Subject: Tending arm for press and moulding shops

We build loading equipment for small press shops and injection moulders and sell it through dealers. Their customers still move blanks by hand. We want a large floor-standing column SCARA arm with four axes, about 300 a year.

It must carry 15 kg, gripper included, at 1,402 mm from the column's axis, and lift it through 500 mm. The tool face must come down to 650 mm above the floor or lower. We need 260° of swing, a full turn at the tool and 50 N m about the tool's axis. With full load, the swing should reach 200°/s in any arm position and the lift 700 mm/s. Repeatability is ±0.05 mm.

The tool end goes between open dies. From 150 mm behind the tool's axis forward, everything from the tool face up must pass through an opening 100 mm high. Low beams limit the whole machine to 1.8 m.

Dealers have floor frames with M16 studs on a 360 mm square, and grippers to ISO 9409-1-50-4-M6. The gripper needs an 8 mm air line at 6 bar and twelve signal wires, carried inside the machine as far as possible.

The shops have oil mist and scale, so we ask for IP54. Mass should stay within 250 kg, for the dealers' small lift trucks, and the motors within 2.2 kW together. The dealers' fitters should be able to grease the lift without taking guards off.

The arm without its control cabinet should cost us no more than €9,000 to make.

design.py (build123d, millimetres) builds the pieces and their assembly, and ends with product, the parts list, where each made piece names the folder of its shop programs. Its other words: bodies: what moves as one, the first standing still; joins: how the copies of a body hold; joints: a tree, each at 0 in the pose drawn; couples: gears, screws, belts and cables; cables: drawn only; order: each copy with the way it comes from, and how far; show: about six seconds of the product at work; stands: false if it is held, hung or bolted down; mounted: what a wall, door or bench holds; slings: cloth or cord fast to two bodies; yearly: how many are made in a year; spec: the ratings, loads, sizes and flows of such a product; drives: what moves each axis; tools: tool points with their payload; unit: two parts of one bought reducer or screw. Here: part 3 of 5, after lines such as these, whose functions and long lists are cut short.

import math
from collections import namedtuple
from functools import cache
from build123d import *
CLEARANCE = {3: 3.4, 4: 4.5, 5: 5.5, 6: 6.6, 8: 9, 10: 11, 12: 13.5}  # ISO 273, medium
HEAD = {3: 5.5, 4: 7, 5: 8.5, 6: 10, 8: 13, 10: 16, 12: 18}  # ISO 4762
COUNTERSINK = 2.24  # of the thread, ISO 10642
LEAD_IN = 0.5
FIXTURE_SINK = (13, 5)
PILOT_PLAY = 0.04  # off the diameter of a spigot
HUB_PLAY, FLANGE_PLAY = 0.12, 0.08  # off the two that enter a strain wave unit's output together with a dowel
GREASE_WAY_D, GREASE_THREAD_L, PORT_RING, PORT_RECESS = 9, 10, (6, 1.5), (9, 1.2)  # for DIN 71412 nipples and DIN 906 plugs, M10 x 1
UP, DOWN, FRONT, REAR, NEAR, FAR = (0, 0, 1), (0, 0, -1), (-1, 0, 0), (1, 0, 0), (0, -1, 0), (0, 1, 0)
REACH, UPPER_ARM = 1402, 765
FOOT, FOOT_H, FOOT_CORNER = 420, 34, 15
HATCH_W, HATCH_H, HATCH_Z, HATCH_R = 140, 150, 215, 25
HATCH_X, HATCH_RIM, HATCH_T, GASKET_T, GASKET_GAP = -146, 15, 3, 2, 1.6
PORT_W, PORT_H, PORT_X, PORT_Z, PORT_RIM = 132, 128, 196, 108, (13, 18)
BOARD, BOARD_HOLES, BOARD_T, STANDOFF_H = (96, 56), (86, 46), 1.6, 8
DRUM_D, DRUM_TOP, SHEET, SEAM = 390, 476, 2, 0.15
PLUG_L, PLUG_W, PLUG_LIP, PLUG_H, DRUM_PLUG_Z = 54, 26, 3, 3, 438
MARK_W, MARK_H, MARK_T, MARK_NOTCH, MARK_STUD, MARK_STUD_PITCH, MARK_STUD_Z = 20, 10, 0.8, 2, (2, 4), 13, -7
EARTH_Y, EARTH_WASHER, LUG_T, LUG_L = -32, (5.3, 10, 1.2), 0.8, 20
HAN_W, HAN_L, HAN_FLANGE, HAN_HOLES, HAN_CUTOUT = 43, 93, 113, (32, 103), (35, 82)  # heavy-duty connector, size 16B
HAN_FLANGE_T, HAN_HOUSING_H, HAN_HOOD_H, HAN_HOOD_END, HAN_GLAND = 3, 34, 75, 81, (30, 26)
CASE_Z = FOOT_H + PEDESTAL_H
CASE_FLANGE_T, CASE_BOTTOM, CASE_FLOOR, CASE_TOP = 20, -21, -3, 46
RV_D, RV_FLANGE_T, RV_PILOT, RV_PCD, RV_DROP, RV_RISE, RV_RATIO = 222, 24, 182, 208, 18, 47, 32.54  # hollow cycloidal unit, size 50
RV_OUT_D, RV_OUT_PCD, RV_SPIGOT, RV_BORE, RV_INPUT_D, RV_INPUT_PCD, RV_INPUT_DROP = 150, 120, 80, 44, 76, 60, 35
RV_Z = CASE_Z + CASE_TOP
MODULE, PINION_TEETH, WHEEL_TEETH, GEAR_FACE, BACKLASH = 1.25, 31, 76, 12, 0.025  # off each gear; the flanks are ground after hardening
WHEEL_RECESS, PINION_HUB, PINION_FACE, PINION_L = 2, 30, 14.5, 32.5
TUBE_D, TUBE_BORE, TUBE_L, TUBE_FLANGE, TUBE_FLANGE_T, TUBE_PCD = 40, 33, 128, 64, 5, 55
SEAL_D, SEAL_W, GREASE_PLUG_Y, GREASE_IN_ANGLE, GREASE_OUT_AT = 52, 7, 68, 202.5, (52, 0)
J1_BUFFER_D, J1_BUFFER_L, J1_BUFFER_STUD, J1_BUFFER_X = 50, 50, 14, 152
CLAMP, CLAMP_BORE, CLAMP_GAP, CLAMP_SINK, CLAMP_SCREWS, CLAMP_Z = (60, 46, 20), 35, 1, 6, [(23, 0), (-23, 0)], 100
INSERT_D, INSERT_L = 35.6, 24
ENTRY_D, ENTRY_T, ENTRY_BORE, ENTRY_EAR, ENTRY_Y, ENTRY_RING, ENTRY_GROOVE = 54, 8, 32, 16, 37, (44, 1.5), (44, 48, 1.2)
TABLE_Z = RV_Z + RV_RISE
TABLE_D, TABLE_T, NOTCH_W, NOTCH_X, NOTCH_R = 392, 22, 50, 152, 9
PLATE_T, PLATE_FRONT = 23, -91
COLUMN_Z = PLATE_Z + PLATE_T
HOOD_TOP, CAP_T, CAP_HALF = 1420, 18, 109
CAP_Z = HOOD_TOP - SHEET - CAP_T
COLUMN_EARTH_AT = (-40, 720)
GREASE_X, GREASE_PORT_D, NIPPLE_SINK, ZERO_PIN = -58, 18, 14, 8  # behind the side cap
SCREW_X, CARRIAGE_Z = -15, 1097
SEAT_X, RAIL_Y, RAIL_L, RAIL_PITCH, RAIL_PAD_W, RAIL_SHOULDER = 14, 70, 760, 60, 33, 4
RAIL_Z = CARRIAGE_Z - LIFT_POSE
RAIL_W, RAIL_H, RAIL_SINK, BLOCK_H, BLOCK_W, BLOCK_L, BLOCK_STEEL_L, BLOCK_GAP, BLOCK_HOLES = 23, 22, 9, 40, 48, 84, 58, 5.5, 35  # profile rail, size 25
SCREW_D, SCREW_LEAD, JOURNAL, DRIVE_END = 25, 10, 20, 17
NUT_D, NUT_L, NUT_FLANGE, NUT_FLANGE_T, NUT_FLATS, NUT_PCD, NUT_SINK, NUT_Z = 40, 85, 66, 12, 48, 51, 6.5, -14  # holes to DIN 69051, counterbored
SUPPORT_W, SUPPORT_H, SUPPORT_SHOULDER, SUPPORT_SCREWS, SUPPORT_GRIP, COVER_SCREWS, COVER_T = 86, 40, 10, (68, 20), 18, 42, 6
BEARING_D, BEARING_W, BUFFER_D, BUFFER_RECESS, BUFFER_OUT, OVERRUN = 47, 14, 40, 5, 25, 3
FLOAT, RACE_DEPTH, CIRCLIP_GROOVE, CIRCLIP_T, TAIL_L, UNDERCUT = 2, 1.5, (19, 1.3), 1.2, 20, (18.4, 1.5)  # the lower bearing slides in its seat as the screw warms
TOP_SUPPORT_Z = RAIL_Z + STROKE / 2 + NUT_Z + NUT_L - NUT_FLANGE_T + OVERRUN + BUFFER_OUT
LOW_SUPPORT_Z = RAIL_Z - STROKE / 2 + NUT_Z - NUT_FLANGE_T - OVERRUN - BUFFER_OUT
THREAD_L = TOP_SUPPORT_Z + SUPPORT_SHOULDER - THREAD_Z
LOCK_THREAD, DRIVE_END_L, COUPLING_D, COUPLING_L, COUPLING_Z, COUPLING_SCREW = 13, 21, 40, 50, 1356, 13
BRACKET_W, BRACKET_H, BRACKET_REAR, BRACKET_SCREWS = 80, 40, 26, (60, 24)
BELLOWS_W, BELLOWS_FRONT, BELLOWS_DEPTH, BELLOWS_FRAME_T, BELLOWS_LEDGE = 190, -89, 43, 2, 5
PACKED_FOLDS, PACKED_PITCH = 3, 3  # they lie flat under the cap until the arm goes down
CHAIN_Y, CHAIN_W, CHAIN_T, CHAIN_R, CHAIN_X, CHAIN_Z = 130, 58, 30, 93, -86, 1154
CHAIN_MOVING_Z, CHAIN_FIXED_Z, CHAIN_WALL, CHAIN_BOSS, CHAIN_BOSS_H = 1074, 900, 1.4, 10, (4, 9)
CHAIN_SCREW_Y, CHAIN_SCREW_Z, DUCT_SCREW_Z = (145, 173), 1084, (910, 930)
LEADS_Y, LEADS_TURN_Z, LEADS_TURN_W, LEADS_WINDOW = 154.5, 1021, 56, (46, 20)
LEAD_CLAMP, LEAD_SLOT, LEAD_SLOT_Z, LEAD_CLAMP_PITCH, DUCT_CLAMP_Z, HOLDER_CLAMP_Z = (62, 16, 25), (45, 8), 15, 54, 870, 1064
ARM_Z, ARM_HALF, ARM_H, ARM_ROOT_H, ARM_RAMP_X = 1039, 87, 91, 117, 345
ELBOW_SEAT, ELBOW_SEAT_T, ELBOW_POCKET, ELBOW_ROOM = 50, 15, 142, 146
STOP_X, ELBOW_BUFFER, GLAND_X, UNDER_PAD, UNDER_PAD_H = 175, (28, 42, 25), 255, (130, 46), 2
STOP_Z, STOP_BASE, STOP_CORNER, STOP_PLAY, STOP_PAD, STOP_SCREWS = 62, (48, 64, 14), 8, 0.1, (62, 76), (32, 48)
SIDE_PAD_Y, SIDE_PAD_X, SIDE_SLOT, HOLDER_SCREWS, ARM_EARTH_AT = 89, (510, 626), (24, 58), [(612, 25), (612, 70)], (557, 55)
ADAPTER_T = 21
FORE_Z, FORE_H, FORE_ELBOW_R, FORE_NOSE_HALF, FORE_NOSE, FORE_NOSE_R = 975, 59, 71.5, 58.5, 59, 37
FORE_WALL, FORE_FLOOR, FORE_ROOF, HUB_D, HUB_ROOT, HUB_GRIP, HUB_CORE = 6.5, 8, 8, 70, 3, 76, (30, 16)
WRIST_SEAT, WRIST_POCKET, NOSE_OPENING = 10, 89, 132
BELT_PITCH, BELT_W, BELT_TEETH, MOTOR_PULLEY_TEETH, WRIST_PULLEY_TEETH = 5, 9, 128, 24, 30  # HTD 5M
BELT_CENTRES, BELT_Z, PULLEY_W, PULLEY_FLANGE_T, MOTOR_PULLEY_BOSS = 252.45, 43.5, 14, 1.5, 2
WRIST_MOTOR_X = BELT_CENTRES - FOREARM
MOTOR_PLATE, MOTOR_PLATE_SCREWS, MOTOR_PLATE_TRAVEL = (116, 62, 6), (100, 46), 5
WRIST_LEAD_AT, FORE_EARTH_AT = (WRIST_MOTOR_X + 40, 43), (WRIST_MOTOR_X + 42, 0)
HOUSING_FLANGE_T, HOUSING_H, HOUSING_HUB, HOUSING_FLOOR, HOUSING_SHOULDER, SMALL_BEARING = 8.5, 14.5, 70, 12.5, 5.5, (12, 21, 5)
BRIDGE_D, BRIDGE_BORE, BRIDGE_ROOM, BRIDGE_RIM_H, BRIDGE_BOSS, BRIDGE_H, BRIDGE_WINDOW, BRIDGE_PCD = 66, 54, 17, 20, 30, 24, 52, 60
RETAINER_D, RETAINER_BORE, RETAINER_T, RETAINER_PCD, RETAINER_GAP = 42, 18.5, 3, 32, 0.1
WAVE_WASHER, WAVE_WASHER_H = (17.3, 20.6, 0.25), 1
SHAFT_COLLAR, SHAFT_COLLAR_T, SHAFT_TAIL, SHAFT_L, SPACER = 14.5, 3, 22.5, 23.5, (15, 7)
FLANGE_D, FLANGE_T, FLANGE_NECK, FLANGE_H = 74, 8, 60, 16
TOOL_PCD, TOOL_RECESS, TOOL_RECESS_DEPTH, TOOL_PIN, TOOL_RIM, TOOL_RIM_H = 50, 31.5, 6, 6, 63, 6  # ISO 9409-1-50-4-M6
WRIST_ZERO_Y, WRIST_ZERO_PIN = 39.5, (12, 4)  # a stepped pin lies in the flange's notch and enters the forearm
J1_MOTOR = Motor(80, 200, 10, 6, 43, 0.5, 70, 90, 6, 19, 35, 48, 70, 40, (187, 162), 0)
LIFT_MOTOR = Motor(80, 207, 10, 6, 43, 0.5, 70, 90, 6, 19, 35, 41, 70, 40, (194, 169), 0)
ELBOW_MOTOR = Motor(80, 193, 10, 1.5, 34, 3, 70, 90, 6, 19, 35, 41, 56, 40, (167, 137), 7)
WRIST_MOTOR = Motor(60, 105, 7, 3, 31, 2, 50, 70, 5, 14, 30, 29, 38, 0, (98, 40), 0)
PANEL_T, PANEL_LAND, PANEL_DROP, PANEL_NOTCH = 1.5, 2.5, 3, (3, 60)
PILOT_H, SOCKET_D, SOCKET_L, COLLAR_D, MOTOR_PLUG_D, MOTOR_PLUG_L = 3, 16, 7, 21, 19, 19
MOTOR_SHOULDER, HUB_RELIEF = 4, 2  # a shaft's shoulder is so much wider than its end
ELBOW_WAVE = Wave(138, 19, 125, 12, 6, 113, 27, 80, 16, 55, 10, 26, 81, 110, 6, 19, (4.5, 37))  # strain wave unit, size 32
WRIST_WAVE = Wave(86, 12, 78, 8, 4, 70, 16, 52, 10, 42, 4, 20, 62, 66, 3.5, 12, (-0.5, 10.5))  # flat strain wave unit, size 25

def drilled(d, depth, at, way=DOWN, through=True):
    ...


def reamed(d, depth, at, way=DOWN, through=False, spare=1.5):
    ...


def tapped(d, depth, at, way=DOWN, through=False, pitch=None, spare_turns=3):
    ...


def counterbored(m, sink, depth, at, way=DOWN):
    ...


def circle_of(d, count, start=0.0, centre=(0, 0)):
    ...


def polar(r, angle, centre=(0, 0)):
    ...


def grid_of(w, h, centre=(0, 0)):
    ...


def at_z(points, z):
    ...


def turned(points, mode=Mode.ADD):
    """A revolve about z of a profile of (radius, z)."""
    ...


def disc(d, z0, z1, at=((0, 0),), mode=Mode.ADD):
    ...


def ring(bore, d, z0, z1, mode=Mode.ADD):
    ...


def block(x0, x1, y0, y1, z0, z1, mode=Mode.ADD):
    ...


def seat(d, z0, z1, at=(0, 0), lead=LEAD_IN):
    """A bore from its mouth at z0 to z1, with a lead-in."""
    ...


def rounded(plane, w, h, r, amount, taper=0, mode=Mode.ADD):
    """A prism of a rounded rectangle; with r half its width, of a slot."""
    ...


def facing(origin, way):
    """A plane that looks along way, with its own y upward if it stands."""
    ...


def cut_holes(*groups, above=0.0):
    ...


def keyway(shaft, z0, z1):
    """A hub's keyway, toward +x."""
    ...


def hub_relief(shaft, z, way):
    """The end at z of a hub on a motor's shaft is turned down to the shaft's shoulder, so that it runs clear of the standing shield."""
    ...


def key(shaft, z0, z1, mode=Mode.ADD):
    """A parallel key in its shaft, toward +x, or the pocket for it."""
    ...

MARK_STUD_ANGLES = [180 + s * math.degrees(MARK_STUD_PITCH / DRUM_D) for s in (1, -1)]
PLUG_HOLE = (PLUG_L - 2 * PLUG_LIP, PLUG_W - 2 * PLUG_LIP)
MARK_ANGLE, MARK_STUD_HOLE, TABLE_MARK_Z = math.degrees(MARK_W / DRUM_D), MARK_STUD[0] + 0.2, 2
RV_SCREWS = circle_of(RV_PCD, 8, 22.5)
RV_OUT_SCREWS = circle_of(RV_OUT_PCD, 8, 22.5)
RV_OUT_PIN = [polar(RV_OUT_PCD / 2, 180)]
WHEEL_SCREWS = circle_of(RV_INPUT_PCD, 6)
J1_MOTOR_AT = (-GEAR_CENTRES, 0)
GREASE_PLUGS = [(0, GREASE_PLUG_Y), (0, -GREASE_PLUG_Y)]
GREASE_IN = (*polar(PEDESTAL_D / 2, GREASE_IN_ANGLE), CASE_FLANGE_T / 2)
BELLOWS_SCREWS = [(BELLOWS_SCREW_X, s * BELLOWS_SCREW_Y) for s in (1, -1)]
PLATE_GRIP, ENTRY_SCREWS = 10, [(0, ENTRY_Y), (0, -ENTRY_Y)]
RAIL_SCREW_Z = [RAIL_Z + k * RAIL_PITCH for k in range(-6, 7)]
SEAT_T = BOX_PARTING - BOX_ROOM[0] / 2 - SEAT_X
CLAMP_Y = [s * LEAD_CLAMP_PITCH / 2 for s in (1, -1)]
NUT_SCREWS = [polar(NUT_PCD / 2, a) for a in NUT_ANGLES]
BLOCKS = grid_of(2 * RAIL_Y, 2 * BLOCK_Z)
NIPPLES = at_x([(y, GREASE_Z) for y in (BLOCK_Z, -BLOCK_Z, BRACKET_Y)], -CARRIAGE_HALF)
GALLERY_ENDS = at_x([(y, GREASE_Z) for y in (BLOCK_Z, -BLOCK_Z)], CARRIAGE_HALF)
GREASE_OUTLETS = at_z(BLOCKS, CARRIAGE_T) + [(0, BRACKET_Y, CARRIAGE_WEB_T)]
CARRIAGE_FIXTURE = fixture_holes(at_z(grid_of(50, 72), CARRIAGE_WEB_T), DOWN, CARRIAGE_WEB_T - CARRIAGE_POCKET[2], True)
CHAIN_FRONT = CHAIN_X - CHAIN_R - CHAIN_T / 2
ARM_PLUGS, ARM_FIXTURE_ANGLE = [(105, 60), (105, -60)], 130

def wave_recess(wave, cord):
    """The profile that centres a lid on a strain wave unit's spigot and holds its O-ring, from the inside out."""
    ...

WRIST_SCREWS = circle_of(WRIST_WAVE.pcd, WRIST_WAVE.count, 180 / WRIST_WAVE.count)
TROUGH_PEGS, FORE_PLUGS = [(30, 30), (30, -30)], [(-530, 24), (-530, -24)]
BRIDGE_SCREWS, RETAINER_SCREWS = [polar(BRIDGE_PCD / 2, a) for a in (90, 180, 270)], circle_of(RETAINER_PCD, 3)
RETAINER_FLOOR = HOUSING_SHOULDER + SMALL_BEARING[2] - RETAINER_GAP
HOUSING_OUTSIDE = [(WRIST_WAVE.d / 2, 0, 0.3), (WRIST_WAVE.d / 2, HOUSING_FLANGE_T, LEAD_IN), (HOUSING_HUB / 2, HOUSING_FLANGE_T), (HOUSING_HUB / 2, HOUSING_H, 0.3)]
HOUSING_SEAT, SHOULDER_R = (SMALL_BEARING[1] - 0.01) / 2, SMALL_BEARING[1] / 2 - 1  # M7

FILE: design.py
HOUSING_INSIDE = [(BRIDGE_D / 2, HOUSING_H, 0.3), (BRIDGE_D / 2, HOUSING_FLOOR), (RETAINER_D / 2 + 0.2, HOUSING_FLOOR, 0.3), (RETAINER_D / 2 + 0.2, RETAINER_FLOOR),
                  (HOUSING_SEAT, RETAINER_FLOOR, 0.3), (HOUSING_SEAT, HOUSING_SHOULDER), (SHOULDER_R, HOUSING_SHOULDER), (SHOULDER_R, wave_recess(WRIST_WAVE, 1)[0][1]), *wave_recess(WRIST_WAVE, 1)]
HOUSING_HOLES = [drilled(CLEARANCE[4], HOUSING_FLANGE_T, at_z(WRIST_SCREWS, HOUSING_FLANGE_T)),
                 tapped(3, HOUSING_FLOOR - WRIST_WAVE.spigot_h, at_z(BRIDGE_SCREWS, HOUSING_FLOOR), through=True),
                 tapped(3, RETAINER_FLOOR - WRIST_WAVE.spigot_h, at_z(RETAINER_SCREWS, RETAINER_FLOOR), through=True)]


def make_wrist_bearing_housing():
    with BuildPart() as housing:
        turned(HOUSING_OUTSIDE + HOUSING_INSIDE)
        cut_holes(*HOUSING_HOLES)
    return housing.part


RETAINER_HOLES, RETAINER_SINK = drilled(CLEARANCE[3], RETAINER_T, at_z(RETAINER_SCREWS, RETAINER_T)), 3 * COUNTERSINK


def make_wrist_bearing_retainer():
    with BuildPart() as retainer:
        ring(RETAINER_BORE, RETAINER_D, 0, RETAINER_T)
        with Locations(*RETAINER_HOLES.at):
            CounterSinkHole(RETAINER_HOLES.d / 2, RETAINER_SINK / 2, counter_sink_angle=90)
    return retainer.part


BRIDGE_SEAT, BRIDGE_SEAT_Z = (SMALL_BEARING[1] + 0.01) / 2, HOUSING_SHOULDER + SMALL_BEARING[2] + SHAFT_L + WAVE_WASHER_H - HOUSING_FLOOR  # H7
BRIDGE_OUTSIDE = [((BRIDGE_D - PILOT_PLAY) / 2, 0, 0.3), ((BRIDGE_D - PILOT_PLAY) / 2, BRIDGE_RIM_H, 0.3), (BRIDGE_BOSS / 2, BRIDGE_RIM_H), (BRIDGE_BOSS / 2, BRIDGE_H, 0.3)]
BRIDGE_INSIDE = [(SHAFT_COLLAR / 2, BRIDGE_H), (SHAFT_COLLAR / 2, BRIDGE_SEAT_Z), (BRIDGE_SEAT, BRIDGE_SEAT_Z), (BRIDGE_SEAT, BRIDGE_ROOM, 0.3), (BRIDGE_BORE / 2, BRIDGE_ROOM), (BRIDGE_BORE / 2, 0)]
BRIDGE_HOLES = [drilled(CLEARANCE[3], BRIDGE_RIM_H, at_z(BRIDGE_SCREWS, BRIDGE_RIM_H))]


def make_wrist_bearing_bridge():
    with BuildPart() as bridge:
        turned(BRIDGE_OUTSIDE + BRIDGE_INSIDE)
        block(0, BRIDGE_D, -BRIDGE_WINDOW / 2, BRIDGE_WINDOW / 2, 0, BRIDGE_ROOM, Mode.SUBTRACT)  # for the belt
        cut_holes(*BRIDGE_HOLES)
    return bridge.part


SHAFT_R = SMALL_BEARING[0] / 2
SHAFT_OUTSIDE = [(SHAFT_R, -SHAFT_TAIL, 0.3), (SHAFT_R, 0), (SHAFT_COLLAR / 2, 0), (SHAFT_COLLAR / 2, SHAFT_COLLAR_T), (SHAFT_R, SHAFT_COLLAR_T), (SHAFT_R, SHAFT_L, 0.3)]
SHAFT_KEY_L, SHAFT_KEYS = 8, (5 - SHAFT_TAIL, SHAFT_COLLAR_T + 1 + PULLEY_W / 2)
SHAFT_HOLE = tapped(4, 9, [(0, 0, -SHAFT_TAIL)], UP)


def make_wrist_shaft():
    with BuildPart() as shaft:
        turned([(0, -SHAFT_TAIL), *SHAFT_OUTSIDE, (0, SHAFT_L)])
        for z in SHAFT_KEYS:
            key(SMALL_BEARING[0], z - SHAFT_KEY_L / 2, z + SHAFT_KEY_L / 2, Mode.SUBTRACT)
        cut_holes(SHAFT_HOLE)
    return shaft.part


FLANGE_SCREWS, FLANGE_PINS = circle_of(WRIST_WAVE.out_pcd, 8, 22.5), [polar(WRIST_WAVE.out_pcd / 2, 90)]
FLANGE_GRIP, FLANGE_SPIGOT_H = 10, 3
FLANGE_OUTSIDE = [(TOOL_RIM / 2, 0, LEAD_IN), (TOOL_RIM / 2, TOOL_RIM_H), (FLANGE_D / 2, TOOL_RIM_H, LEAD_IN), (FLANGE_D / 2, FLANGE_T, LEAD_IN), (FLANGE_NECK / 2, FLANGE_T), (FLANGE_NECK / 2, FLANGE_H, LEAD_IN),
                  ((WRIST_WAVE.recess - FLANGE_PLAY) / 2, FLANGE_H), ((WRIST_WAVE.recess - FLANGE_PLAY) / 2, FLANGE_H + FLANGE_SPIGOT_H, LEAD_IN)]
FLANGE_BORE = 14
FLANGE_INSIDE = [(FLANGE_BORE / 2, FLANGE_H + FLANGE_SPIGOT_H), (FLANGE_BORE / 2, TOOL_RECESS_DEPTH), (TOOL_RECESS / 2, TOOL_RECESS_DEPTH), (TOOL_RECESS / 2, 0, LEAD_IN)]
FLANGE_HOLES = [
    counterbored(4, FLANGE_H - FLANGE_GRIP, FLANGE_H, at_z(FLANGE_SCREWS, 0), UP),
    tapped(6, 10, at_z(circle_of(TOOL_PCD, 4, 45), 0), UP),
    reamed(TOOL_PIN, 8, at_z([polar(TOOL_PCD / 2, 180)], 0), UP),
    reamed(5, 6, at_z(FLANGE_PINS, FLANGE_H))]


def make_tool_flange():
    with BuildPart() as flange:
        turned(FLANGE_OUTSIDE + FLANGE_INSIDE)
        disc(WRIST_ZERO_PIN[0], 0, FLANGE_T, [(0, WRIST_ZERO_Y)], Mode.SUBTRACT)
        cut_holes(*FLANGE_HOLES)
    return flange.part


# ================================================================ standard parts
def hexagon(across, z0, z1, mode=Mode.ADD):
    with BuildSketch(Plane.XY.offset(z0)) as sketch:
        RegularPolygon(across / 2, 6, major_radius=False)
    extrude(sketch.sketch, amount=z1 - z0, mode=mode)


@cache
def make_screw(standard, m, length):
    """ISO 4762 socket cap, ISO 7380 button head, ISO 10642 countersunk or ISO 4026 set screw."""
    r, tip = m / 2, [(0, -length), (m / 2, -length, 0.1 * m)]
    with BuildPart() as screw:
        if standard == "ISO4762":
            turned([*tip, (r, 0), (HEAD[m] / 2, 0), (HEAD[m] / 2, m, 0.08 * m), (0, m)])
            hexagon(0.8 * m, m, 0.45 * m, Mode.SUBTRACT)
        elif standard == "ISO7380":
            with BuildSketch(Plane.XZ):
                with BuildLine():
                    Polyline((0.38 * m, 0.55 * m), (0, 0.55 * m), (0, -length), (0.4 * m, -length), (r, 0.1 * m - length), (r, 0), (0.95 * m, 0), (0.95 * m, 0.08 * m))
                    ThreePointArc((0.95 * m, 0.08 * m), (0.7 * m, 0.38 * m), (0.38 * m, 0.55 * m))
                make_face()
            revolve(axis=Axis.Z)
            hexagon(0.6 * m, 0.55 * m, 0.2 * m, Mode.SUBTRACT)
        elif standard == "ISO10642":
            turned([*tip, (r, r - COUNTERSINK * r), (COUNTERSINK * r, 0), (0, 0)])
            hexagon(2 * m / 3, 0, -0.4 * m, Mode.SUBTRACT)
        else:
            turned([*tip, (r, 0, 0.1 * m), (0, 0)])
            hexagon(0.5 * m, 0, -0.4 * m, Mode.SUBTRACT)
    return screw.part


@cache
def make_dowel(d, length):
    with BuildPart() as dowel:
        turned([(0, 0), (d / 2, 0, 0.1 * d), (d / 2, length, 0.1 * d), (0, length)])
    return dowel.part


@cache
def make_ring(bore, d, h):
    """A washer, sleeve or buffer."""
    with BuildPart() as part:
        ring(bore, d, 0, h)
    return part.part


@cache
def make_o_ring(bore, cord):
    with BuildPart() as o_ring:
        Torus((bore + cord) / 2, cord / 2)
    return o_ring.part


@cache
def make_bearing_ring(bore, d, w, inner, race=0):
    split_r, shoulder = bore / 2 + 0.16 * (d - bore), d / 2 - 0.16 * (d - bore)
    track = lambda r: [(r, 0.7 * w), (r - race, 0.6 * w), (r - race, 0.4 * w), (r, 0.3 * w)] * bool(race)
    with BuildPart() as part:
        if inner:
            turned([(bore / 2, 0), (bore / 2, w), (split_r, w), *track(split_r), (split_r, 0)])
        else:
            turned([(split_r + 0.05, 0.3), (shoulder, 0.3), (shoulder, 0), (d / 2, 0), (d / 2, w), (shoulder, w), (shoulder, w - 0.3), (split_r + 0.05, w - 0.3), *track(split_r + 0.05)])
    return part.part


def make_key(shaft, length):
    with BuildPart() as part:
        key(shaft, -length / 2, length / 2)
    return part.part


def make_lip_seal():
    r, big = TUBE_D / 2, SEAL_D / 2
    with BuildPart() as seal:
        turned([(big, 0), (big, SEAL_W, LEAD_IN), (big - 1.5, SEAL_W), (big - 1.5, 1.5), (r + 2.5, 1.5), (r + 2.5, SEAL_W - 1), (r + 0.5, SEAL_W - 1), (r, SEAL_W - 2), (r + 1, 0)])
    return seal.part


def make_lock_nut():  # three brass-tipped screws lock it on the thread
    with BuildPart() as nut:
        turned([(JOURNAL / 2, 0), (14, 0), (14, 1), (16, 1), (16, 10, 1), (JOURNAL / 2, 10)])
        with PolarLocations(16, 4):
            Box(4, 4, 30, mode=Mode.SUBTRACT)
    return nut.part


def make_circlip():  # DIN 471
    r, width, lug, gap = CIRCLIP_GROOVE[0] / 2, 2.6, 4, 3.6
    with BuildPart() as clip:
        with BuildSketch():
            with Locations((0, 0.2 * width)):
                Circle(r + 0.8 * width)
            Rectangle(gap + 2 * lug, r + lug, align=(Align.CENTER, Align.MAX))
            Circle(r + lug, mode=Mode.INTERSECT)
            Circle(r, mode=Mode.SUBTRACT)
            Rectangle(gap, r + lug, align=(Align.CENTER, Align.MAX), mode=Mode.SUBTRACT)
            with Locations(*(polar(r + lug / 2, a) for a in (-71, -109))):
                Circle(1, mode=Mode.SUBTRACT)
        extrude(amount=CIRCLIP_T)
    return clip.part


def make_wave_washer():
    bore, d, t = WAVE_WASHER
    crest = lambda r: Edge.make_spline([(*polar(r, a), (WAVE_WASHER_H - t) * (1 + math.cos(math.radians(3 * a))) / 2) for a in range(0, 360, 10)], periodic=True)
    with BuildPart() as washer:
        extrude(Face.make_surface_from_curves(crest(bore / 2), crest(d / 2)), amount=t, dir=UP)
    return washer.part


@cache
def make_grease_nipple():  # DIN 71412 A, M10 x 1
    with BuildPart() as nipple:
        turned([(0, -5.5), (5, -5.5, 0.6), (5, 0), (3, 0), (3, 3), (2.45, 4.4), (2.45, 5.8), (3.25, 6.8), (3.25, 7.9), (1.6, 10.5), (0, 10.5)])
        hexagon(11, 0, 3)
        disc(2.5, -5.5, 3, mode=Mode.SUBTRACT)
    return nipple.part


def make_j1_buffer():  # the plate that carries its stud is cast in
    with BuildPart() as buffer:
        turned([(0, -J1_BUFFER_STUD), (5, -J1_BUFFER_STUD, 1), (5, 0), (J1_BUFFER_D / 2, 0), (J1_BUFFER_D / 2, J1_BUFFER_L, 2), (0, J1_BUFFER_L)])
    return buffer.part


def make_drive_stud():  # ISO 8746; its grooves are left out
    d, length = MARK_STUD
    with BuildPart() as stud:
        turned([(0, -length), (d / 2, -length, 0.2), (d / 2, 0), (0.9 * d, 0), (0.9 * d, 0.65 * d, 0.45 * d), (0, 0.65 * d)])
    return stud.part


def make_eye_bolt():  # GB 825, M12
    with BuildPart() as bolt:
        turned([(0, -20.5), (6, -20.5, 1), (6, 0), (14, 0), (14, 7, 1), (9, 7), (9, 13, 1), (0, 13)])
        with Locations(Location((0, 0, 28), (90, 0, 0))):
            Torus(19.5, 5.5)
    return bolt.part


def make_earth_lug():
    with BuildPart() as lug:
        ring(5.3, 9.5, 0, LUG_T)
        block(-LUG_L, -4, -2, 2, 0, LUG_T)
        with Locations(facing((-LUG_L, 0, 2.2), REAR)):
            Cylinder(2.2, 10, align=(Align.CENTER, Align.CENTER, Align.MIN))
    return lug.part


def make_harness_clamp():  # a half shell; its screws draw it toward the other half, across the gap
    with BuildPart() as clamp:
        rounded(Plane.XY.offset(CLAMP_GAP / 2), CLAMP[0], CLAMP[2], 3, (CLAMP[1] - CLAMP_GAP) / 2)
        Cylinder(CLAMP_BORE / 2, CLAMP[2], rotation=(90, 0, 0), mode=Mode.SUBTRACT)
        cut_holes(counterbored(5, CLAMP_SINK, CLAMP[1] / 2, at_z(CLAMP_SCREWS, CLAMP[1] / 2)))
    return clamp.part


ENTRY_H = ENTRY_T + CLAMP[2]
ENTRY_THREADS = drilled(5, 15, [(CLAMP_GAP / 2, y, ENTRY_H - CLAMP[2] / 2) for y, _ in CLAMP_SCREWS], REAR)


def make_cable_entry():  # a flange with one half of a clamp on it; the insert's foot seals in its closed ring
    with BuildPart() as entry:
        disc(ENTRY_D, 0, ENTRY_T)
        rounded(Plane.XY, ENTRY_EAR, 2 * ENTRY_Y + ENTRY_EAR, ENTRY_EAR / 2, ENTRY_T)
        block(CLAMP_GAP / 2, CLAMP[1] / 2, -CLAMP[0] / 2, CLAMP[0] / 2, 0, ENTRY_H)
        disc(ENTRY_BORE, 0, ENTRY_T, mode=Mode.SUBTRACT)
        disc(CLAMP_BORE, ENTRY_H - INSERT_L, ENTRY_H, mode=Mode.SUBTRACT)
        ring(*ENTRY_GROOVE[:2], 0, ENTRY_GROOVE[2], Mode.SUBTRACT)
        disc(CLEARANCE[5], 0, ENTRY_T, ENTRY_SCREWS, Mode.SUBTRACT)
        cut_holes(ENTRY_THREADS)
    return entry.part


def make_lead_clamp():  # its screws draw two rubber-lined bars together on leads that lie side by side; drawn as one
    at = [(x, 0) for x in CLAMP_Y]
    with BuildPart() as clamp:
        rounded(Plane.XY, *LEAD_CLAMP[:2], 2, LEAD_CLAMP[2])
        rounded(facing((0, -LEAD_CLAMP[1] / 2, LEAD_SLOT_Z), FAR), *LEAD_SLOT, 1, LEAD_CLAMP[1], mode=Mode.SUBTRACT)
        disc(CLEARANCE[4], 0, LEAD_SLOT_Z, at, Mode.SUBTRACT)
        disc(4, LEAD_SLOT_Z, LEAD_CLAMP[2], at, Mode.SUBTRACT)
    return clamp.part


def make_standoff():
    with BuildPart() as standoff:
        hexagon(5.5, 0, STANDOFF_H)
        disc(3, -6, 0)
        disc(3, 2, STANDOFF_H, mode=Mode.SUBTRACT)
    return standoff.part


@cache
def make_grommet(hole, wall, lip=2.0):
    with BuildPart() as grommet:
        r = hole / 2
        turned([(0, 1.5), (r + lip, 1.5, 0.6), (r + lip, 0), (r, 0), (r, -wall), (r + lip, -wall), (r + lip, -wall - 1.5, 0.6), (0, -wall - 1.5)])
        rounded(Plane.XY.offset(1.5), hole - 2.4, hole / 2 - 0.6, hole, -wall - 3, mode=Mode.SUBTRACT)  # it closes on its two leads
    return grommet.part


def make_slot_grommet(w, h, r, wall, lines=()):  # its slit closes on the leads, which lie side by side; the hood's is drawn open
    with BuildPart() as grommet:
        rounded(Plane.XY, w, h, r, -wall)
        rounded(Plane.XY, w + 4, h + 4, r + 2, 1.5)
        if wall == SHEET:
            rounded(Plane.XY.offset(-wall), w + 4, h + 4, r + 2, -1.5)
            rounded(Plane.XY.offset(2), 9, h - 12, w, -wall - 4, mode=Mode.SUBTRACT)
        for line in lines:
            disc(line.d, -wall, 2, [(0, line.chain - LEADS_Y)], Mode.SUBTRACT)
    return grommet.part


def make_oval_plug(dished):
    with BuildPart() as plug:
        rounded(Plane.XY, PLUG_L, PLUG_W, PLUG_W, PLUG_H)
        fillet(plug.faces().sort_by(Axis.Z)[-1].edges(), 1)
        rounded(Plane.XY, *PLUG_HOLE, PLUG_W, -SHEET - 0.4 * dished)
        rounded(Plane.XY.offset(-SHEET - 0.4 * dished), PLUG_HOLE[0] + 1.6, PLUG_HOLE[1] + 1.6, PLUG_W, -1.5)
        if dished:
            rounded(Plane.XY.offset(PLUG_H), PLUG_L - 10, PLUG_W - 10, PLUG_W, -PLUG_H, mode=Mode.SUBTRACT)
    return plug.part


def make_push_plug():
    with BuildPart() as plug:
        turned([(0, -5), (3.5, -5, LEAD_IN), (3.5, 0), (5, 0), (5, 1, LEAD_IN), (0, 1)])
    return plug.part


def make_blind_gland():
    with BuildPart() as gland:
        disc(25, -8, 0)
        hexagon(32, 0, 6)
        turned([(0, 6), (13, 6), (13, 10), (17, 10), (17, 28, 1.5), (0, 28)])
        disc(17, 26, 28, mode=Mode.SUBTRACT)
    return gland.part


@cache
def make_bulkhead(thread, collar, out, inside, bore):
    """A socket or air union that a nut holds in a wall."""
    with BuildPart() as fitting:
        turned([(bore / 2, -inside), (thread / 2, -inside, LEAD_IN), (thread / 2, 0), (collar / 2, 0), (collar / 2, out, 1), (bore / 2, out)])
    return fitting.part


@cache
def make_nut(thread, across, h=3):
    with BuildPart() as nut:
        hexagon(across, 0, h)
        disc(thread, 0, h, mode=Mode.SUBTRACT)
    return nut.part


def make_han_socket():
    with BuildPart() as socket:
        rounded(Plane.XY, HAN_W, HAN_FLANGE, 4, HAN_FLANGE_T)
        rounded(Plane.XY, HAN_W - 5, HAN_L - 5, 4, HAN_HOUSING_H + 10)
        rounded(Plane.XY.offset(HAN_HOUSING_H - 3), HAN_W, HAN_L, 4, 3)  # the gasket's ledge
        rounded(Plane.XY, *HAN_CUTOUT, 3, HAN_HOUSING_H - 14, mode=Mode.SUBTRACT)
        disc(CLEARANCE[4], 0, HAN_FLANGE_T, grid_of(*HAN_HOLES), Mode.SUBTRACT)
        with Locations((0, 0, HAN_HOUSING_H + 10)):
            with GridLocations(7, 9, 4, 8):
                Hole(1.5, 12)
    return socket.part


def make_han_hood():  # two levers lock it on its socket
    with BuildPart() as hood:
        with BuildSketch(Plane.YZ):
            with BuildLine():
                for s in (1, -1):
                    TangentArc((s * HAN_L / 2, 0), (s * HAN_HOOD_END / 2, HAN_HOOD_H), tangent=(0, 1))
                Line((HAN_L / 2, 0), (-HAN_L / 2, 0))
                Line((HAN_HOOD_END / 2, HAN_HOOD_H), (-HAN_HOOD_END / 2, HAN_HOOD_H))
            make_face()
        extrude(amount=HAN_W / 2, both=True)
        turned([(0, HAN_HOOD_H), (HAN_GLAND[0] / 2, HAN_HOOD_H), (HAN_GLAND[0] / 2, HAN_HOOD_H + HAN_GLAND[1], 2), (0, HAN_HOOD_H + HAN_GLAND[1])])
        rounded(Plane.XY, HAN_W - 5, HAN_L - 5, 4, 11, mode=Mode.SUBTRACT)
        rounded(Plane.XY, HAN_W - 6, HAN_HOOD_END - 6, 4, HAN_HOOD_H - 4, mode=Mode.SUBTRACT)
        disc(18, 0, HAN_HOOD_H + HAN_GLAND[1], mode=Mode.SUBTRACT)
    return hood.part


# ================================================================ motors: the flange's face on z = 0, the shaft down, the plugs toward +x
def motor_layout(m):
    """Diameter of the room inside, diameter of the journals, and where the stator, the rear shield and the encoder begin."""
    stator = m.flange + 12
    return m.frame - 12, m.shaft + MOTOR_SHOULDER, stator, stator + m.stack + 6, m.length - 26


def sockets_of(m):
    """Where the encoder's and the power socket stand."""
    return [(m.frame / 2 + k * m.collar, 0, z) for k, z in enumerate(m.plugs)]


def make_motor_frame(m):
    room, journal, stator, shield, encoder = motor_layout(m)
    half, panel = m.frame / 2, m.flats / 2
    with BuildPart() as frame:
        with BuildSketch() as body:
            Rectangle(m.frame, m.frame)
            chamfer(body.vertices(), half - panel - PANEL_LAND + PANEL_T)
        extrude(amount=m.length)
        chamfer(frame.faces().sort_by(Axis.Z)[-1].edges(), m.edge)
        with BuildSketch():  # four raised panels, and a flute over each screw
            Rectangle(m.frame, m.frame)
            for w, h in ((m.frame, m.flats), (m.flats, m.frame), (m.frame - 2 * PANEL_T, m.frame - 2 * PANEL_T)):
                Rectangle(w, h, mode=Mode.SUBTRACT)
            with PolarLocations(m.pcd / 2, 4, 45):
                Circle(HEAD[m.screw] / 2 + 1.5)
        extrude(amount=m.length, mode=Mode.SUBTRACT)
        if m is WRIST_MOTOR:  # the side panels end under the top, and the front one is notched
            for s in (1, -1):
                block(-panel, panel, s * (half - PANEL_T), s * half, m.length - PANEL_DROP, m.length, Mode.SUBTRACT)
                block(-half, PANEL_T - half, s * panel, s * (panel - PANEL_NOTCH[0]), 0, PANEL_NOTCH[1], Mode.SUBTRACT)
        with BuildSketch() as flange:
            Rectangle(m.frame, m.frame)
            chamfer(flange.vertices(), m.corner)
        extrude(amount=m.flange)
        turned([(0, -PILOT_H), ((m.pilot - PILOT_PLAY) / 2, -PILOT_H, LEAD_IN), ((m.pilot - PILOT_PLAY) / 2, 0), (0, 0)])
        disc(CLEARANCE[m.screw], 0, m.flange, circle_of(m.pcd, 4, 45), Mode.SUBTRACT)
        disc(room, stator - 6, shield, mode=Mode.SUBTRACT)
        disc(room, shield + 10, m.length - 3, mode=Mode.SUBTRACT)
        disc(journal + 1, -PILOT_H, shield + 10, mode=Mode.SUBTRACT)
        for z in (stator - 14, shield):
            disc(journal + 18, z, z + 8, mode=Mode.SUBTRACT)
        for x, _, z in sockets_of(m):
            if m is WRIST_MOTOR:  # square plugs, latched
                block(half - m.edge, half + 15, -9, 9, z - 7, z + 7)
                continue
            with Locations(facing((half, 0, z), REAR)):
                Cylinder(SOCKET_D / 2, x - half + SOCKET_L, align=(Align.CENTER, Align.CENTER, Align.MIN))
                if x > half:
                    Cylinder(COLLAR_D / 2, m.collar, align=(Align.CENTER, Align.CENTER, Align.MIN))
    return frame.part


def make_motor_stator(m):
    room, _, stator, _, _ = motor_layout(m)
    with BuildPart() as part:
        ring(m.rotor + 1, room, stator, stator + m.stack)
        ring(m.rotor + 6, room - 6, stator - 5, stator + m.stack + 5)
    return part.part


def make_motor_rotor(m):
    _, journal, stator, shield, encoder = motor_layout(m)
    end = -m.shaft_l
    with BuildPart() as rotor:
        turned([(0, end), (m.shaft / 2, end, LEAD_IN), (m.shaft / 2, -PILOT_H), (journal / 2, -PILOT_H), (journal / 2, stator), (m.rotor / 2, stator), (m.rotor / 2, stator + m.stack),
                (journal / 2, stator + m.stack), (journal / 2, shield + 9), (5, shield + 9), (5, encoder + 12), (0, encoder + 12)])
        key(m.shaft, end + 2, -PILOT_H - 5)
        disc(6 if m.shaft > 14 else 5, end, end + 14, mode=Mode.SUBTRACT)
    return rotor.part


def make_motor_bearing(m):
    _, journal, _, _, _ = motor_layout(m)
    with BuildPart() as bearing:
        ring(journal + 0.06, journal + 18, 0, 8)
    return bearing.part


def make_motor_brake(m):
    room, _, _, shield, _ = motor_layout(m)
    with BuildPart() as brake:
        ring(11, room - 6, shield + 10, shield + 10 + m.brake)
        ring(room - 14, room - 6, shield + m.brake, shield + m.brake + 4, Mode.SUBTRACT)
    return brake.part


def make_motor_encoder(m):
    _, _, _, _, encoder = motor_layout(m)
    with BuildPart() as part:
        disc(m.frame / 2 + 6, encoder, m.length - 3)
        disc(10.1, encoder, encoder + 13, mode=Mode.SUBTRACT)
    return part.part


def make_motor_plug():
    with BuildPart() as plug:
        turned([(SOCKET_D / 2, 0), (MOTOR_PLUG_D / 2, 0), (MOTOR_PLUG_D / 2, MOTOR_PLUG_L, 1.5), (0, MOTOR_PLUG_L), (0, SOCKET_L + 1), (SOCKET_D / 2, SOCKET_L + 1)])
    return plug.part


# ================================================================ reducers: the case's seat on z = 0
# Each comes greased, with a lip seal at its output; teeth, cranks, rollers and seals are left out
RV_BEARING = (RV_OUT_D + 0.1, RV_PILOT - 8, 13)
RV_BEARING_Z = (2 - RV_DROP, RV_RISE - 19)
RV_SUN = (86, 10)  # the gear on the input sleeve that drives the cranks


def make_rv_case():
    r = (RV_PILOT - PILOT_PLAY) / 2
    with BuildPart() as case:
        turned([(RV_OUT_D / 2 + 1, -RV_DROP), (r, -RV_DROP, 1), (r, 0), (RV_D / 2, 0), (RV_D / 2, RV_FLANGE_T, 1), (r, RV_FLANGE_T), (r, RV_RISE - 4, 1), (RV_OUT_D / 2 + 1, RV_RISE - 4)])
        for z in RV_BEARING_Z:
            disc(RV_BEARING[1], z, z + RV_BEARING[2], mode=Mode.SUBTRACT)
        disc(CLEARANCE[8], 0, RV_FLANGE_T, RV_SCREWS, Mode.SUBTRACT)
    return case.part


def make_rv_output():
    r = (RV_SPIGOT - PILOT_PLAY) / 2
    with BuildPart() as output:
        turned([(RV_INPUT_D / 2 + 0.1, -RV_DROP), (RV_OUT_D / 2, -RV_DROP), (RV_OUT_D / 2, RV_RISE, LEAD_IN), (r, RV_RISE), (r, RV_RISE + 3, LEAD_IN), (RV_BORE / 2, RV_RISE + 3, 1),
                (RV_BORE / 2, 0), (RV_INPUT_D / 2 + 0.1, 0)])
        disc(RV_SUN[0] + 0.5, -0.1, RV_SUN[1] + 0.1, mode=Mode.SUBTRACT)
        disc(10, RV_RISE - 18, RV_RISE, RV_OUT_SCREWS, Mode.SUBTRACT)
        disc(8, RV_RISE - 10, RV_RISE, RV_OUT_PIN, Mode.SUBTRACT)
        disc(5, -RV_DROP, RV_RISE, [GREASE_OUT_AT], Mode.SUBTRACT)  # the grease's way past the cranks
    return output.part


def make_rv_input():
    r = (RV_INPUT_D - PILOT_PLAY) / 2
    with BuildPart() as sleeve:
        turned([(RV_BORE / 2, -RV_INPUT_DROP), (r, -RV_INPUT_DROP, LEAD_IN), (r, 0), (RV_SUN[0] / 2, 0), (RV_SUN[0] / 2, RV_SUN[1]), (RV_BORE / 2, RV_SUN[1])])
        disc(5, -RV_INPUT_DROP, 11 - RV_INPUT_DROP, WHEEL_SCREWS, Mode.SUBTRACT)
    return sleeve.part


def wave_bearing(w):
    """Bore, outside and width of the crossed rollers' ring, and its underside."""
    return w.out_d + 0.1, (w.out_d + w.body) / 2, w.out_t - 5, 4 - w.drop


def make_wave_case(w):
    body, spigot = (w.body - PILOT_PLAY) / 2, (w.spigot - PILOT_PLAY) / 2
    _, race, width, z = wave_bearing(w)
    top, teeth = w.flange + w.spigot_h, w.teeth_d / 2 + 0.1
    with BuildPart() as case:
        turned([(w.out_d / 2 + 0.3, 2 - w.drop), (body, 2 - w.drop, LEAD_IN), (body, 0), (w.d / 2, 0), (w.d / 2, w.flange), (spigot, w.flange), (spigot, top, 0.3), (teeth, top),
                (teeth, 0.2 * w.flange), (teeth + 1, 0.2 * w.flange), (teeth + 1, w.out_t - w.drop), (w.out_d / 2 + 0.3, w.out_t - w.drop)])
        disc(race, z, z + width, mode=Mode.SUBTRACT)
        disc(CLEARANCE[w.screw], 0, w.flange, circle_of(w.pcd, w.count, 180 / w.count), Mode.SUBTRACT)
    return case.part


def make_wave_output(w):
    with BuildPart() as output:
        disc(w.out_d, -w.drop, w.out_t - w.drop)
        seat(w.recess, -w.drop, 5 - w.drop)
        disc(w.out_screw, -w.drop, w.out_t - w.drop - 1, circle_of(w.out_pcd, 8, 22.5), Mode.SUBTRACT)
        for at in circle_of(w.out_pcd, 2, 90):
            seat(5, -w.drop, 7 - w.drop, at)
    return output.part


def make_flexspline(w):
    r, z = w.teeth_d / 2, w.out_t - w.drop
    with BuildPart() as cup:
        turned([(w.recess / 2, z), (0.6 * r, z), (0.6 * r, z + 1), (r, z + 1, 1), (r, w.flange - 1), (r - 0.8, w.flange - 1), (r - 0.8, z + 2, 0.6), (w.recess / 2, z + 2)])
    return cup.part


def make_wave_generator(w):
    r, hub = w.teeth_d / 2 - 0.9, w.shaft / 2 + 6
    low, high = max(w.hub[0], 0.25 * w.flange), w.flange - 2
    with BuildPart() as generator:
        ring(w.shaft, 2 * hub, *w.hub)
        turned([(hub, low + 1), (r - 7, low + 1), (r - 7, low), (r, low, 0.3), (r, high), (r - 7, high), (r - 7, high - 1), (hub, high - 1)])
        if w is ELBOW_WAVE:
            hub_relief(w.shaft, w.hub[1], DOWN)
        keyway(w.shaft, *w.hub)
    return generator.part


# ================================================================ guides, screw, belt, bellows, chain
def rail_bar(length, play):
    w, n, h = RAIL_W / 2 + play, 8.3 + play, RAIL_H
    half = [(w, -play), (w, 0.45 * h), (n, 0.58 * h), (n, 0.68 * h), (w, 0.8 * h), (w, 0.95 * h + play), (w - 0.05 * h, h + play)]
    with BuildPart() as bar:
        with BuildSketch(Plane.YZ):
            Polygon(*half, *((-y, z) for y, z in half[::-1]), align=None)
        extrude(amount=length / 2, both=True)
    return bar.part


def make_rail():
    with BuildPart() as rail:
        add(rail_bar(RAIL_L, 0))
        with Locations(*((z - RAIL_Z, 0, RAIL_H) for z in RAIL_SCREW_Z)):
            CounterBoreHole(3.5, 5.5, RAIL_SINK)
    return rail.part


def make_rail_block():
    with BuildPart() as part:
        block(-BLOCK_STEEL_L / 2, BLOCK_STEEL_L / 2, -BLOCK_W / 2, BLOCK_W / 2, BLOCK_GAP, BLOCK_H)
        block(-BLOCK_L / 2, BLOCK_L / 2, 1 - BLOCK_W / 2, BLOCK_W / 2 - 1, BLOCK_GAP, BLOCK_H - 2)  # end caps with wipers
        add(rail_bar(BLOCK_L, 0.15), mode=Mode.SUBTRACT)
        disc(6, BLOCK_H - 8, BLOCK_H, grid_of(BLOCK_HOLES, BLOCK_HOLES), Mode.SUBTRACT)
        disc(3, RAIL_H, BLOCK_H, mode=Mode.SUBTRACT)  # top grease port
    return part.part


LOCK_Z = THREAD_L + 2 * BEARING_W
SCREW_TOP = LOCK_Z + LOCK_THREAD + DRIVE_END_L
SCREW_KEY_Z, SCREW_KEY_L = SCREW_TOP - 10, 16


def make_ball_screw():  # its ball track is drawn plain
    j = JOURNAL / 2
    with BuildPart() as screw:
        turned([(0, -TAIL_L), (j, -TAIL_L, LEAD_IN), (j, 0), (SCREW_D / 2, 0), (SCREW_D / 2, THREAD_L), (j, THREAD_L),
                (j, LOCK_Z + LOCK_THREAD, LEAD_IN), (DRIVE_END / 2, LOCK_Z + LOCK_THREAD), (DRIVE_END / 2, SCREW_TOP, LEAD_IN), (0, SCREW_TOP)])
        ring(CIRCLIP_GROOVE[0], SCREW_D, -BEARING_W - CIRCLIP_GROOVE[1], -BEARING_W, Mode.SUBTRACT)
        ring(UNDERCUT[0], SCREW_D, LOCK_Z - UNDERCUT[1], LOCK_Z, Mode.SUBTRACT)  # under the upper bearing, so that the nut clamps the narrowest pair
        key(DRIVE_END, SCREW_KEY_Z - SCREW_KEY_L / 2, SCREW_KEY_Z + SCREW_KEY_L / 2, Mode.SUBTRACT)
    return screw.part


def make_ball_nut():
    r = (NUT_D - PILOT_PLAY) / 2
    with BuildPart() as nut:
        turned([(SCREW_D / 2, -NUT_FLANGE_T), (NUT_FLANGE / 2, -NUT_FLANGE_T), (NUT_FLANGE / 2, 0), (r, 0), (r, NUT_L - NUT_FLANGE_T, 1), (SCREW_D / 2, NUT_L - NUT_FLANGE_T)])
        block(-NUT_FLATS / 2, NUT_FLATS / 2, -NUT_FLANGE, NUT_FLANGE, -NUT_L, NUT_L, Mode.INTERSECT)
        cut_holes(counterbored(6, NUT_SINK, NUT_FLANGE_T, at_z(NUT_SCREWS, -NUT_FLANGE_T), UP))  # the heads lie below the face that meets the buffer
        cut_holes(drilled(4, NUT_D / 2, [(-NUT_D / 2, 0, BRACKET_H / 2)], REAR))  # grease port
    return nut.part


COUPLING_SCREWS = (COUPLING_SCREW - 3, COUPLING_L - COUPLING_SCREW)

def make_coupling():
    half = COUPLING_L / 2
    with BuildPart() as coupling:
        disc(COUPLING_D, 0, COUPLING_L)
        for z in (half - 3, half + 1):  # the two disc packs
            ring(COUPLING_D - 8, COUPLING_D, z, z + 2, Mode.SUBTRACT)
        seat(DRIVE_END, 0, half)
        seat(LIFT_MOTOR.shaft, COUPLING_L, half)
        keyway(DRIVE_END, 0, half)
        keyway(LIFT_MOTOR.shaft, half, COUPLING_L)
        cut_holes(drilled(6, COUPLING_D / 2, [(-COUPLING_D / 2, 0, z) for z in COUPLING_SCREWS], REAR))
    return coupling.part


def make_pulley(teeth, bore, hub_d, hub_l, boss=0):
    """Flanged, its toothed part centred on z = 0, its hub below and a boss above."""
    r, half = teeth * BELT_PITCH / (2 * math.pi) - 0.572, PULLEY_W / 2
    with BuildSketch() as groove:
        Polygon((0.3, 1.9), (-2.16, 1.55), (-2.16, -1.55), (0.3, -1.9), align=None)
        fillet(groove.vertices().sort_by(Axis.X)[:2], 1.4)
    with BuildPart() as pulley:
        with BuildSketch():
            Circle(r)
            with PolarLocations(r, teeth):
                add(groove.sketch, mode=Mode.SUBTRACT)
        extrude(amount=half - PULLEY_FLANGE_T, both=True)
        for s in (1, -1):
            disc(2 * r + 5, s * half, s * (half - PULLEY_FLANGE_T))
        disc(hub_d, -half - hub_l, half + boss)
        if bore == WRIST_MOTOR.shaft:
            hub_relief(bore, -half - hub_l, UP)
        seat(bore, -half - hub_l, half + boss)
        keyway(bore, -half - hub_l, half + boss)
    return pulley.part


def belt_point(s, h):
    """The point s along the pitch line from the top of the wrist pulley, and h outside it."""
    r1, r2 = (n * BELT_PITCH / (2 * math.pi) for n in (WRIST_PULLEY_TEETH, MOTOR_PULLEY_TEETH))
    a = math.asin((r1 - r2) / BELT_CENTRES)
    run = BELT_CENTRES * math.cos(a)
    if s < run:
        return (r1 + h) * math.sin(a) + s * math.cos(a), (r1 + h) * math.cos(a) - s * math.sin(a)
    s -= run
    if s < r2 * (math.pi - 2 * a):
        return polar(r2 + h, 90 - math.degrees(a + s / r2), (BELT_CENTRES, 0))
    s -= r2 * (math.pi - 2 * a)
    if s < run:
        return BELT_CENTRES + (r2 + h) * math.sin(a) - s * math.cos(a), -(r2 + h) * math.cos(a) - s * math.sin(a)
    return polar(r1 + h, math.degrees(a - (s - run) / r1) - 90)


BELT_TILT = math.asin((WRIST_PULLEY_TEETH - MOTOR_PULLEY_TEETH) * BELT_PITCH / (2 * math.pi * BELT_CENTRES))
BELT_PHASE = (BELT_CENTRES * math.cos(BELT_TILT) + MOTOR_PULLEY_TEETH * BELT_PITCH * (0.25 - BELT_TILT / (2 * math.pi))) % BELT_PITCH  # a tooth sits in each pulley's groove on the line of centres


def make_belt():
    tooth = [(-1.7, -0.6), (-1.2, -2.0), (0, -2.6), (1.2, -2.0), (1.7, -0.6)]
    inside = [belt_point((BELT_PHASE + k * BELT_PITCH + u) % (BELT_TEETH * BELT_PITCH), h) for k in range(BELT_TEETH) for u, h in tooth]
    back = 1.2
    start, end = belt_point(0, back), belt_point(BELT_CENTRES * math.cos(BELT_TILT), back)
    r1, r2 = (n * BELT_PITCH / (2 * math.pi) + back for n in (WRIST_PULLEY_TEETH, MOTOR_PULLEY_TEETH))
    with BuildPart() as belt:
        with BuildSketch():
            with BuildLine():
                Line(start, end)
                ThreePointArc(end, (BELT_CENTRES + r2, 0), (end[0], -end[1]))
                Line((end[0], -end[1]), (start[0], -start[1]))
                ThreePointArc((start[0], -start[1]), (-r1, 0), start)
            make_face()
            Polygon(*inside[::-1], align=None, mode=Mode.SUBTRACT)
        extrude(amount=BELT_W / 2, both=True)
    return belt.part


def closed_length(folds):
    return folds * PACKED_PITCH + 2 * (BELLOWS_FRAME_T + BELLOWS_LEDGE)


def make_bellows(height, folds, skirt=0, packed=0):
    """Pleated cloth between two end frames; the packed folds lie flat under the upper one, and the others close up behind its skirt."""
    back, t = BELLOWS_FRONT + BELLOWS_DEPTH, BELLOWS_FRAME_T
    low, high = t + BELLOWS_LEDGE, height - max(skirt, t + BELLOWS_LEDGE)
    spread = high - low - packed * PACKED_PITCH
    zigzag = [(back - (BELLOWS_DEPTH - t) * (k % 2), low + spread * min(k / (2 * folds), 1) + PACKED_PITCH * max(k / 2 - folds, 0)) for k in range(2 * (folds + packed) + 1)]
    with BuildPart() as bellows:
        with BuildSketch(Plane.XZ):
            Polygon(*zigzag, *((x - t, z) for x, z in zigzag[::-1]), align=None)
            for x0, z0, z1 in ((PLATE_FRONT, 0, t), (PLATE_FRONT, height - t, height), (back - t, 0, low + 1), (back - t, high - 1, height)):
                with Locations((x0, z0)):
                    Rectangle(back - x0, z1 - z0, align=Align.MIN)
            if skirt:  # with a raised edge above and below
                for w, inset, mode in ((t, 0, Mode.ADD), (t / 2, t, Mode.SUBTRACT)):
                    with Locations((PLATE_FRONT, height - skirt + inset)):
                        Rectangle(w, skirt - 2 * inset, align=Align.MIN, mode=mode)
        extrude(amount=BELLOWS_W / 2, both=True)
        for z in (0, height - t):
            disc(CLEARANCE[4], z, z + t, BELLOWS_SCREWS, Mode.SUBTRACT)
    return bellows.part


CHAIN_HOLES = [drilled(CLEARANCE[5], CHAIN_BOSS_H[0], [(CHAIN_FRONT - CHAIN_X, y - CHAIN_Y, CHAIN_SCREW_Z - CHAIN_Z) for y in CHAIN_SCREW_Y], REAR),
               drilled(4, CHAIN_BOSS_H[1], [(CHAIN_R, CHAIN_W, z - CHAIN_Z) for z in DUCT_SCREW_Z], NEAR)]


def make_cable_chain():  # its hinged links are drawn as one duct that bends
    """A closed cable carrier, open at both its end links; the arch's centre is the origin."""
    front, rear = CHAIN_MOVING_Z - CHAIN_Z, CHAIN_FIXED_Z - CHAIN_Z
    with BuildPart() as chain:
        for wall, mode in ((0, Mode.ADD), (CHAIN_WALL, Mode.SUBTRACT)):
            out, within = CHAIN_R + CHAIN_T / 2 - wall, CHAIN_R - CHAIN_T / 2 + wall
            with BuildSketch(Plane.XZ.offset(-wall)):
                with BuildLine():
                    Polyline((-out, 0), (-out, front), (-within, front), (-within, 0))
                    Polyline((out, 0), (out, rear), (within, rear), (within, 0))
                    for r in (out, within):
                        ThreePointArc((-r, 0), (0, r), (r, 0))
                make_face()
            extrude(amount=CHAIN_W - 2 * wall, dir=FAR, mode=mode)
        for some in CHAIN_HOLES:
            with Locations(*on(some.at, some.way)):
                Cylinder(CHAIN_BOSS / 2, some.depth, align=(Align.CENTER, Align.CENTER, Align.MIN))
        cut_holes(*CHAIN_HOLES)
    return chain.part


# ================================================================ places
def on(points, way=UP):
    return [facing(p, way).location for p in points]


def shifted(points, by):
    return [tuple(a + b for a, b in zip(p, by)) for p in points]


ELBOW_X, WRIST_X = -UPPER_ARM, -REACH
ARM, FORE = Pos(ELBOW_X, 0, ARM_Z), Pos(ELBOW_X, 0, FORE_Z)
PORT = facing((PORT_X, 0, PORT_Z), REAR).location
EARTHS = [PORT * Pos(0, EARTH_Y, 0) * Rot(180, 0, 0), Plane((SEAT_X + SEAT_T, *COLUMN_EARTH_AT), x_dir=NEAR, z_dir=REAR).location,
          ARM * Plane((ARM_EARTH_AT[0], SIDE_PAD_Y, ARM_EARTH_AT[1]), x_dir=UP, z_dir=FAR).location, FORE * Plane((*FORE_EARTH_AT, FORE_H - FORE_ROOF), x_dir=FRONT, z_dir=DOWN).location]
HATCH = facing((HATCH_X, 0, FOOT_H + HATCH_Z), FRONT).location
BOARD_PLACE = HATCH * Pos(0, 0, GASKET_GAP - STANDOFF_H) * Rot(180, 0, 0)
MARK_STUDS = [facing((*polar(d / 2 + MARK_T, a), z), (*polar(1, a), 0)).location
              for d, z in ((DRUM_D, DRUM_TOP + MARK_STUD_Z), (TABLE_D, TABLE_Z + TABLE_MARK_Z - MARK_STUD_Z)) for a in MARK_STUD_ANGLES]
POST_Z, DOG = CASE_Z + CASE_FLANGE_T, Pos(0, 0, TABLE_Z) * Rot(0, 180, 0)
ELBOW_STOP = ARM * Pos(STOP_X, 0, STOP_Z) * Rot(180, 0, 0)
CARRIAGE = Plane((PLATE_FRONT, 0, CARRIAGE_Z), x_dir=FAR, z_dir=REAR).location
J1_MOTOR_Z, LIFT_MOTOR_Z = CASE_Z + CASE_BOTTOM, CAP_Z + CAP_T
ELBOW_WAVE_Z, WRIST_WAVE_Z = ARM_Z + ELBOW_SEAT, FORE_Z + WRIST_SEAT
ADAPTER_Z, HOUSING_Z = ELBOW_WAVE_Z + ELBOW_WAVE.flange, WRIST_WAVE_Z + WRIST_WAVE.flange
ELBOW_MOTOR_Z, WRIST_MOTOR_Z = ADAPTER_Z + ADAPTER_T, FORE_Z + FORE_H + MOTOR_PLATE[2]
SHAFT_Z, BRIDGE_Z = HOUSING_Z + HOUSING_SHOULDER + SMALL_BEARING[2], HOUSING_Z + HOUSING_FLOOR
FLANGE_Z = WRIST_WAVE_Z - WRIST_WAVE.drop - FLANGE_H
WHEEL_Z = RV_Z - RV_INPUT_DROP + WHEEL_RECESS - GEAR_FACE
PINION_Z = J1_MOTOR_Z + PILOT_H
WRIST_MOTOR_AT = (ELBOW_X + WRIST_MOTOR_X, 0)
MOTOR_PULLEY_HUB = WRIST_MOTOR_Z - PILOT_H - (FORE_Z + BELT_Z + PULLEY_W / 2)
MOTORS = {  # size, place, name as sold, grams of frame, stator, rotor and brake
    "J1": (J1_MOTOR, Pos(*J1_MOTOR_AT, J1_MOTOR_Z) * Rot(0, 0, 90) * Rot(0, 180, 0), "AC servo motor 80 frame, 750 W, 2.39 N m, 3000 rpm, top 5000, 220 V 4 A, high inertia, 24 V brake 3.2 N m, shaft seal, absolute encoder, thermal protector",
           (880, 1000, 1200, 650)),
    "Lift": (LIFT_MOTOR, Pos(SCREW_X, 0, LIFT_MOTOR_Z), "AC servo motor 80 frame, 750 W, 2.39 N m, 3000 rpm, top 5000, 220 V 4 A, 24 V brake 3.2 N m, absolute encoder, thermal protector", (900, 1150, 820, 650)),
    "Elbow": (ELBOW_MOTOR, Pos(ELBOW_X, 0, ELBOW_MOTOR_Z), "AC servo motor 80 frame, 500 W, 1.59 N m, 3000 rpm, top 5000, 220 V 3 A, 24 V brake 3.2 N m, shaft seal, absolute encoder, thermal protector", (820, 920, 700, 650)),
    "Wrist": (WRIST_MOTOR, Pos(*WRIST_MOTOR_AT, WRIST_MOTOR_Z), "AC servo motor 60 frame, 200 W, 0.64 N m, 3000 rpm, top 6000, 220 V 1.5 A, absolute encoder, thermal protector", (330, 360, 270, 0))}
MOTOR_AT = {name: motor[1] for name, motor in MOTORS.items()}
MOTOR_PLUGS = [MOTOR_AT[name] * p for name in ("J1", "Lift", "Elbow") for p in on(sockets_of(MOTORS[name][0]), REAR)]
RAILS = [Plane((SEAT_X, s * RAIL_Y, RAIL_Z), x_dir=UP, z_dir=FRONT).location for s in (1, -1)]
RAIL_BLOCKS = [Plane((SEAT_X, y, CARRIAGE_Z + z), x_dir=UP, z_dir=FRONT).location for y, z in BLOCKS]
SUPPORTS = [Pos(SCREW_X, 0, TOP_SUPPORT_Z), Pos(SCREW_X, 0, LOW_SUPPORT_Z) * Rot(180, 0, 0)]
FIXED_BEARINGS = [SUPPORTS[0] * Pos(0, 0, SUPPORT_SHOULDER + k * BEARING_W) for k in (0, 1)]
FLOATING_BEARING = SUPPORTS[1] * Pos(0, 0, SUPPORT_SHOULDER + FLOAT)
WRIST_BEARINGS = [Pos(WRIST_X, 0, SHAFT_Z + z - SMALL_BEARING[2]) for z in (0, SHAFT_L)]
GREASE_NIPPLES = on(shifted([GREASE_IN], (0, 0, CASE_Z)), (*polar(1, GREASE_IN_ANGLE), 0)) + [CARRIAGE * p for p in on(shifted(NIPPLES, (NIPPLE_SINK, 0, 0)), FRONT)]
SCREW_PLUGS = on(at_z(GREASE_PLUGS, J1_MOTOR_Z), DOWN) + on([(NOTCH_X, 0, TABLE_Z + TABLE_T / 2)], REAR) + [CARRIAGE * p for p in on(GALLERY_ENDS, REAR)]
PORT_RINGS = [Pos(*GREASE_OUT_AT, TABLE_Z + PORT_RECESS[1] / 2)] + [CARRIAGE * Pos(x, y, z - PORT_RECESS[1] / 2) for x, y, z in GREASE_OUTLETS]
CLAMPS = [facing((0, 0, z), way).location for z, way in ((CLAMP_Z, FRONT), (CLAMP_Z, REAR), (COLUMN_Z + ENTRY_H - CLAMP[2] / 2, FRONT))]
INSERT_Z = (CLAMP_Z - INSERT_L / 2, COLUMN_Z + ENTRY_H - INSERT_L)
ARM_PLUG_PLACES = [link * p for link, at in ((ARM, ARM_PLUGS), (FORE, FORE_PLUGS)) for p in on(at_z(at, 0), DOWN)] + [CARRIAGE * Pos(x, y, z - FIXTURE_SINK[1]) for x, y, z in CARRIAGE_FIXTURE[0].at]
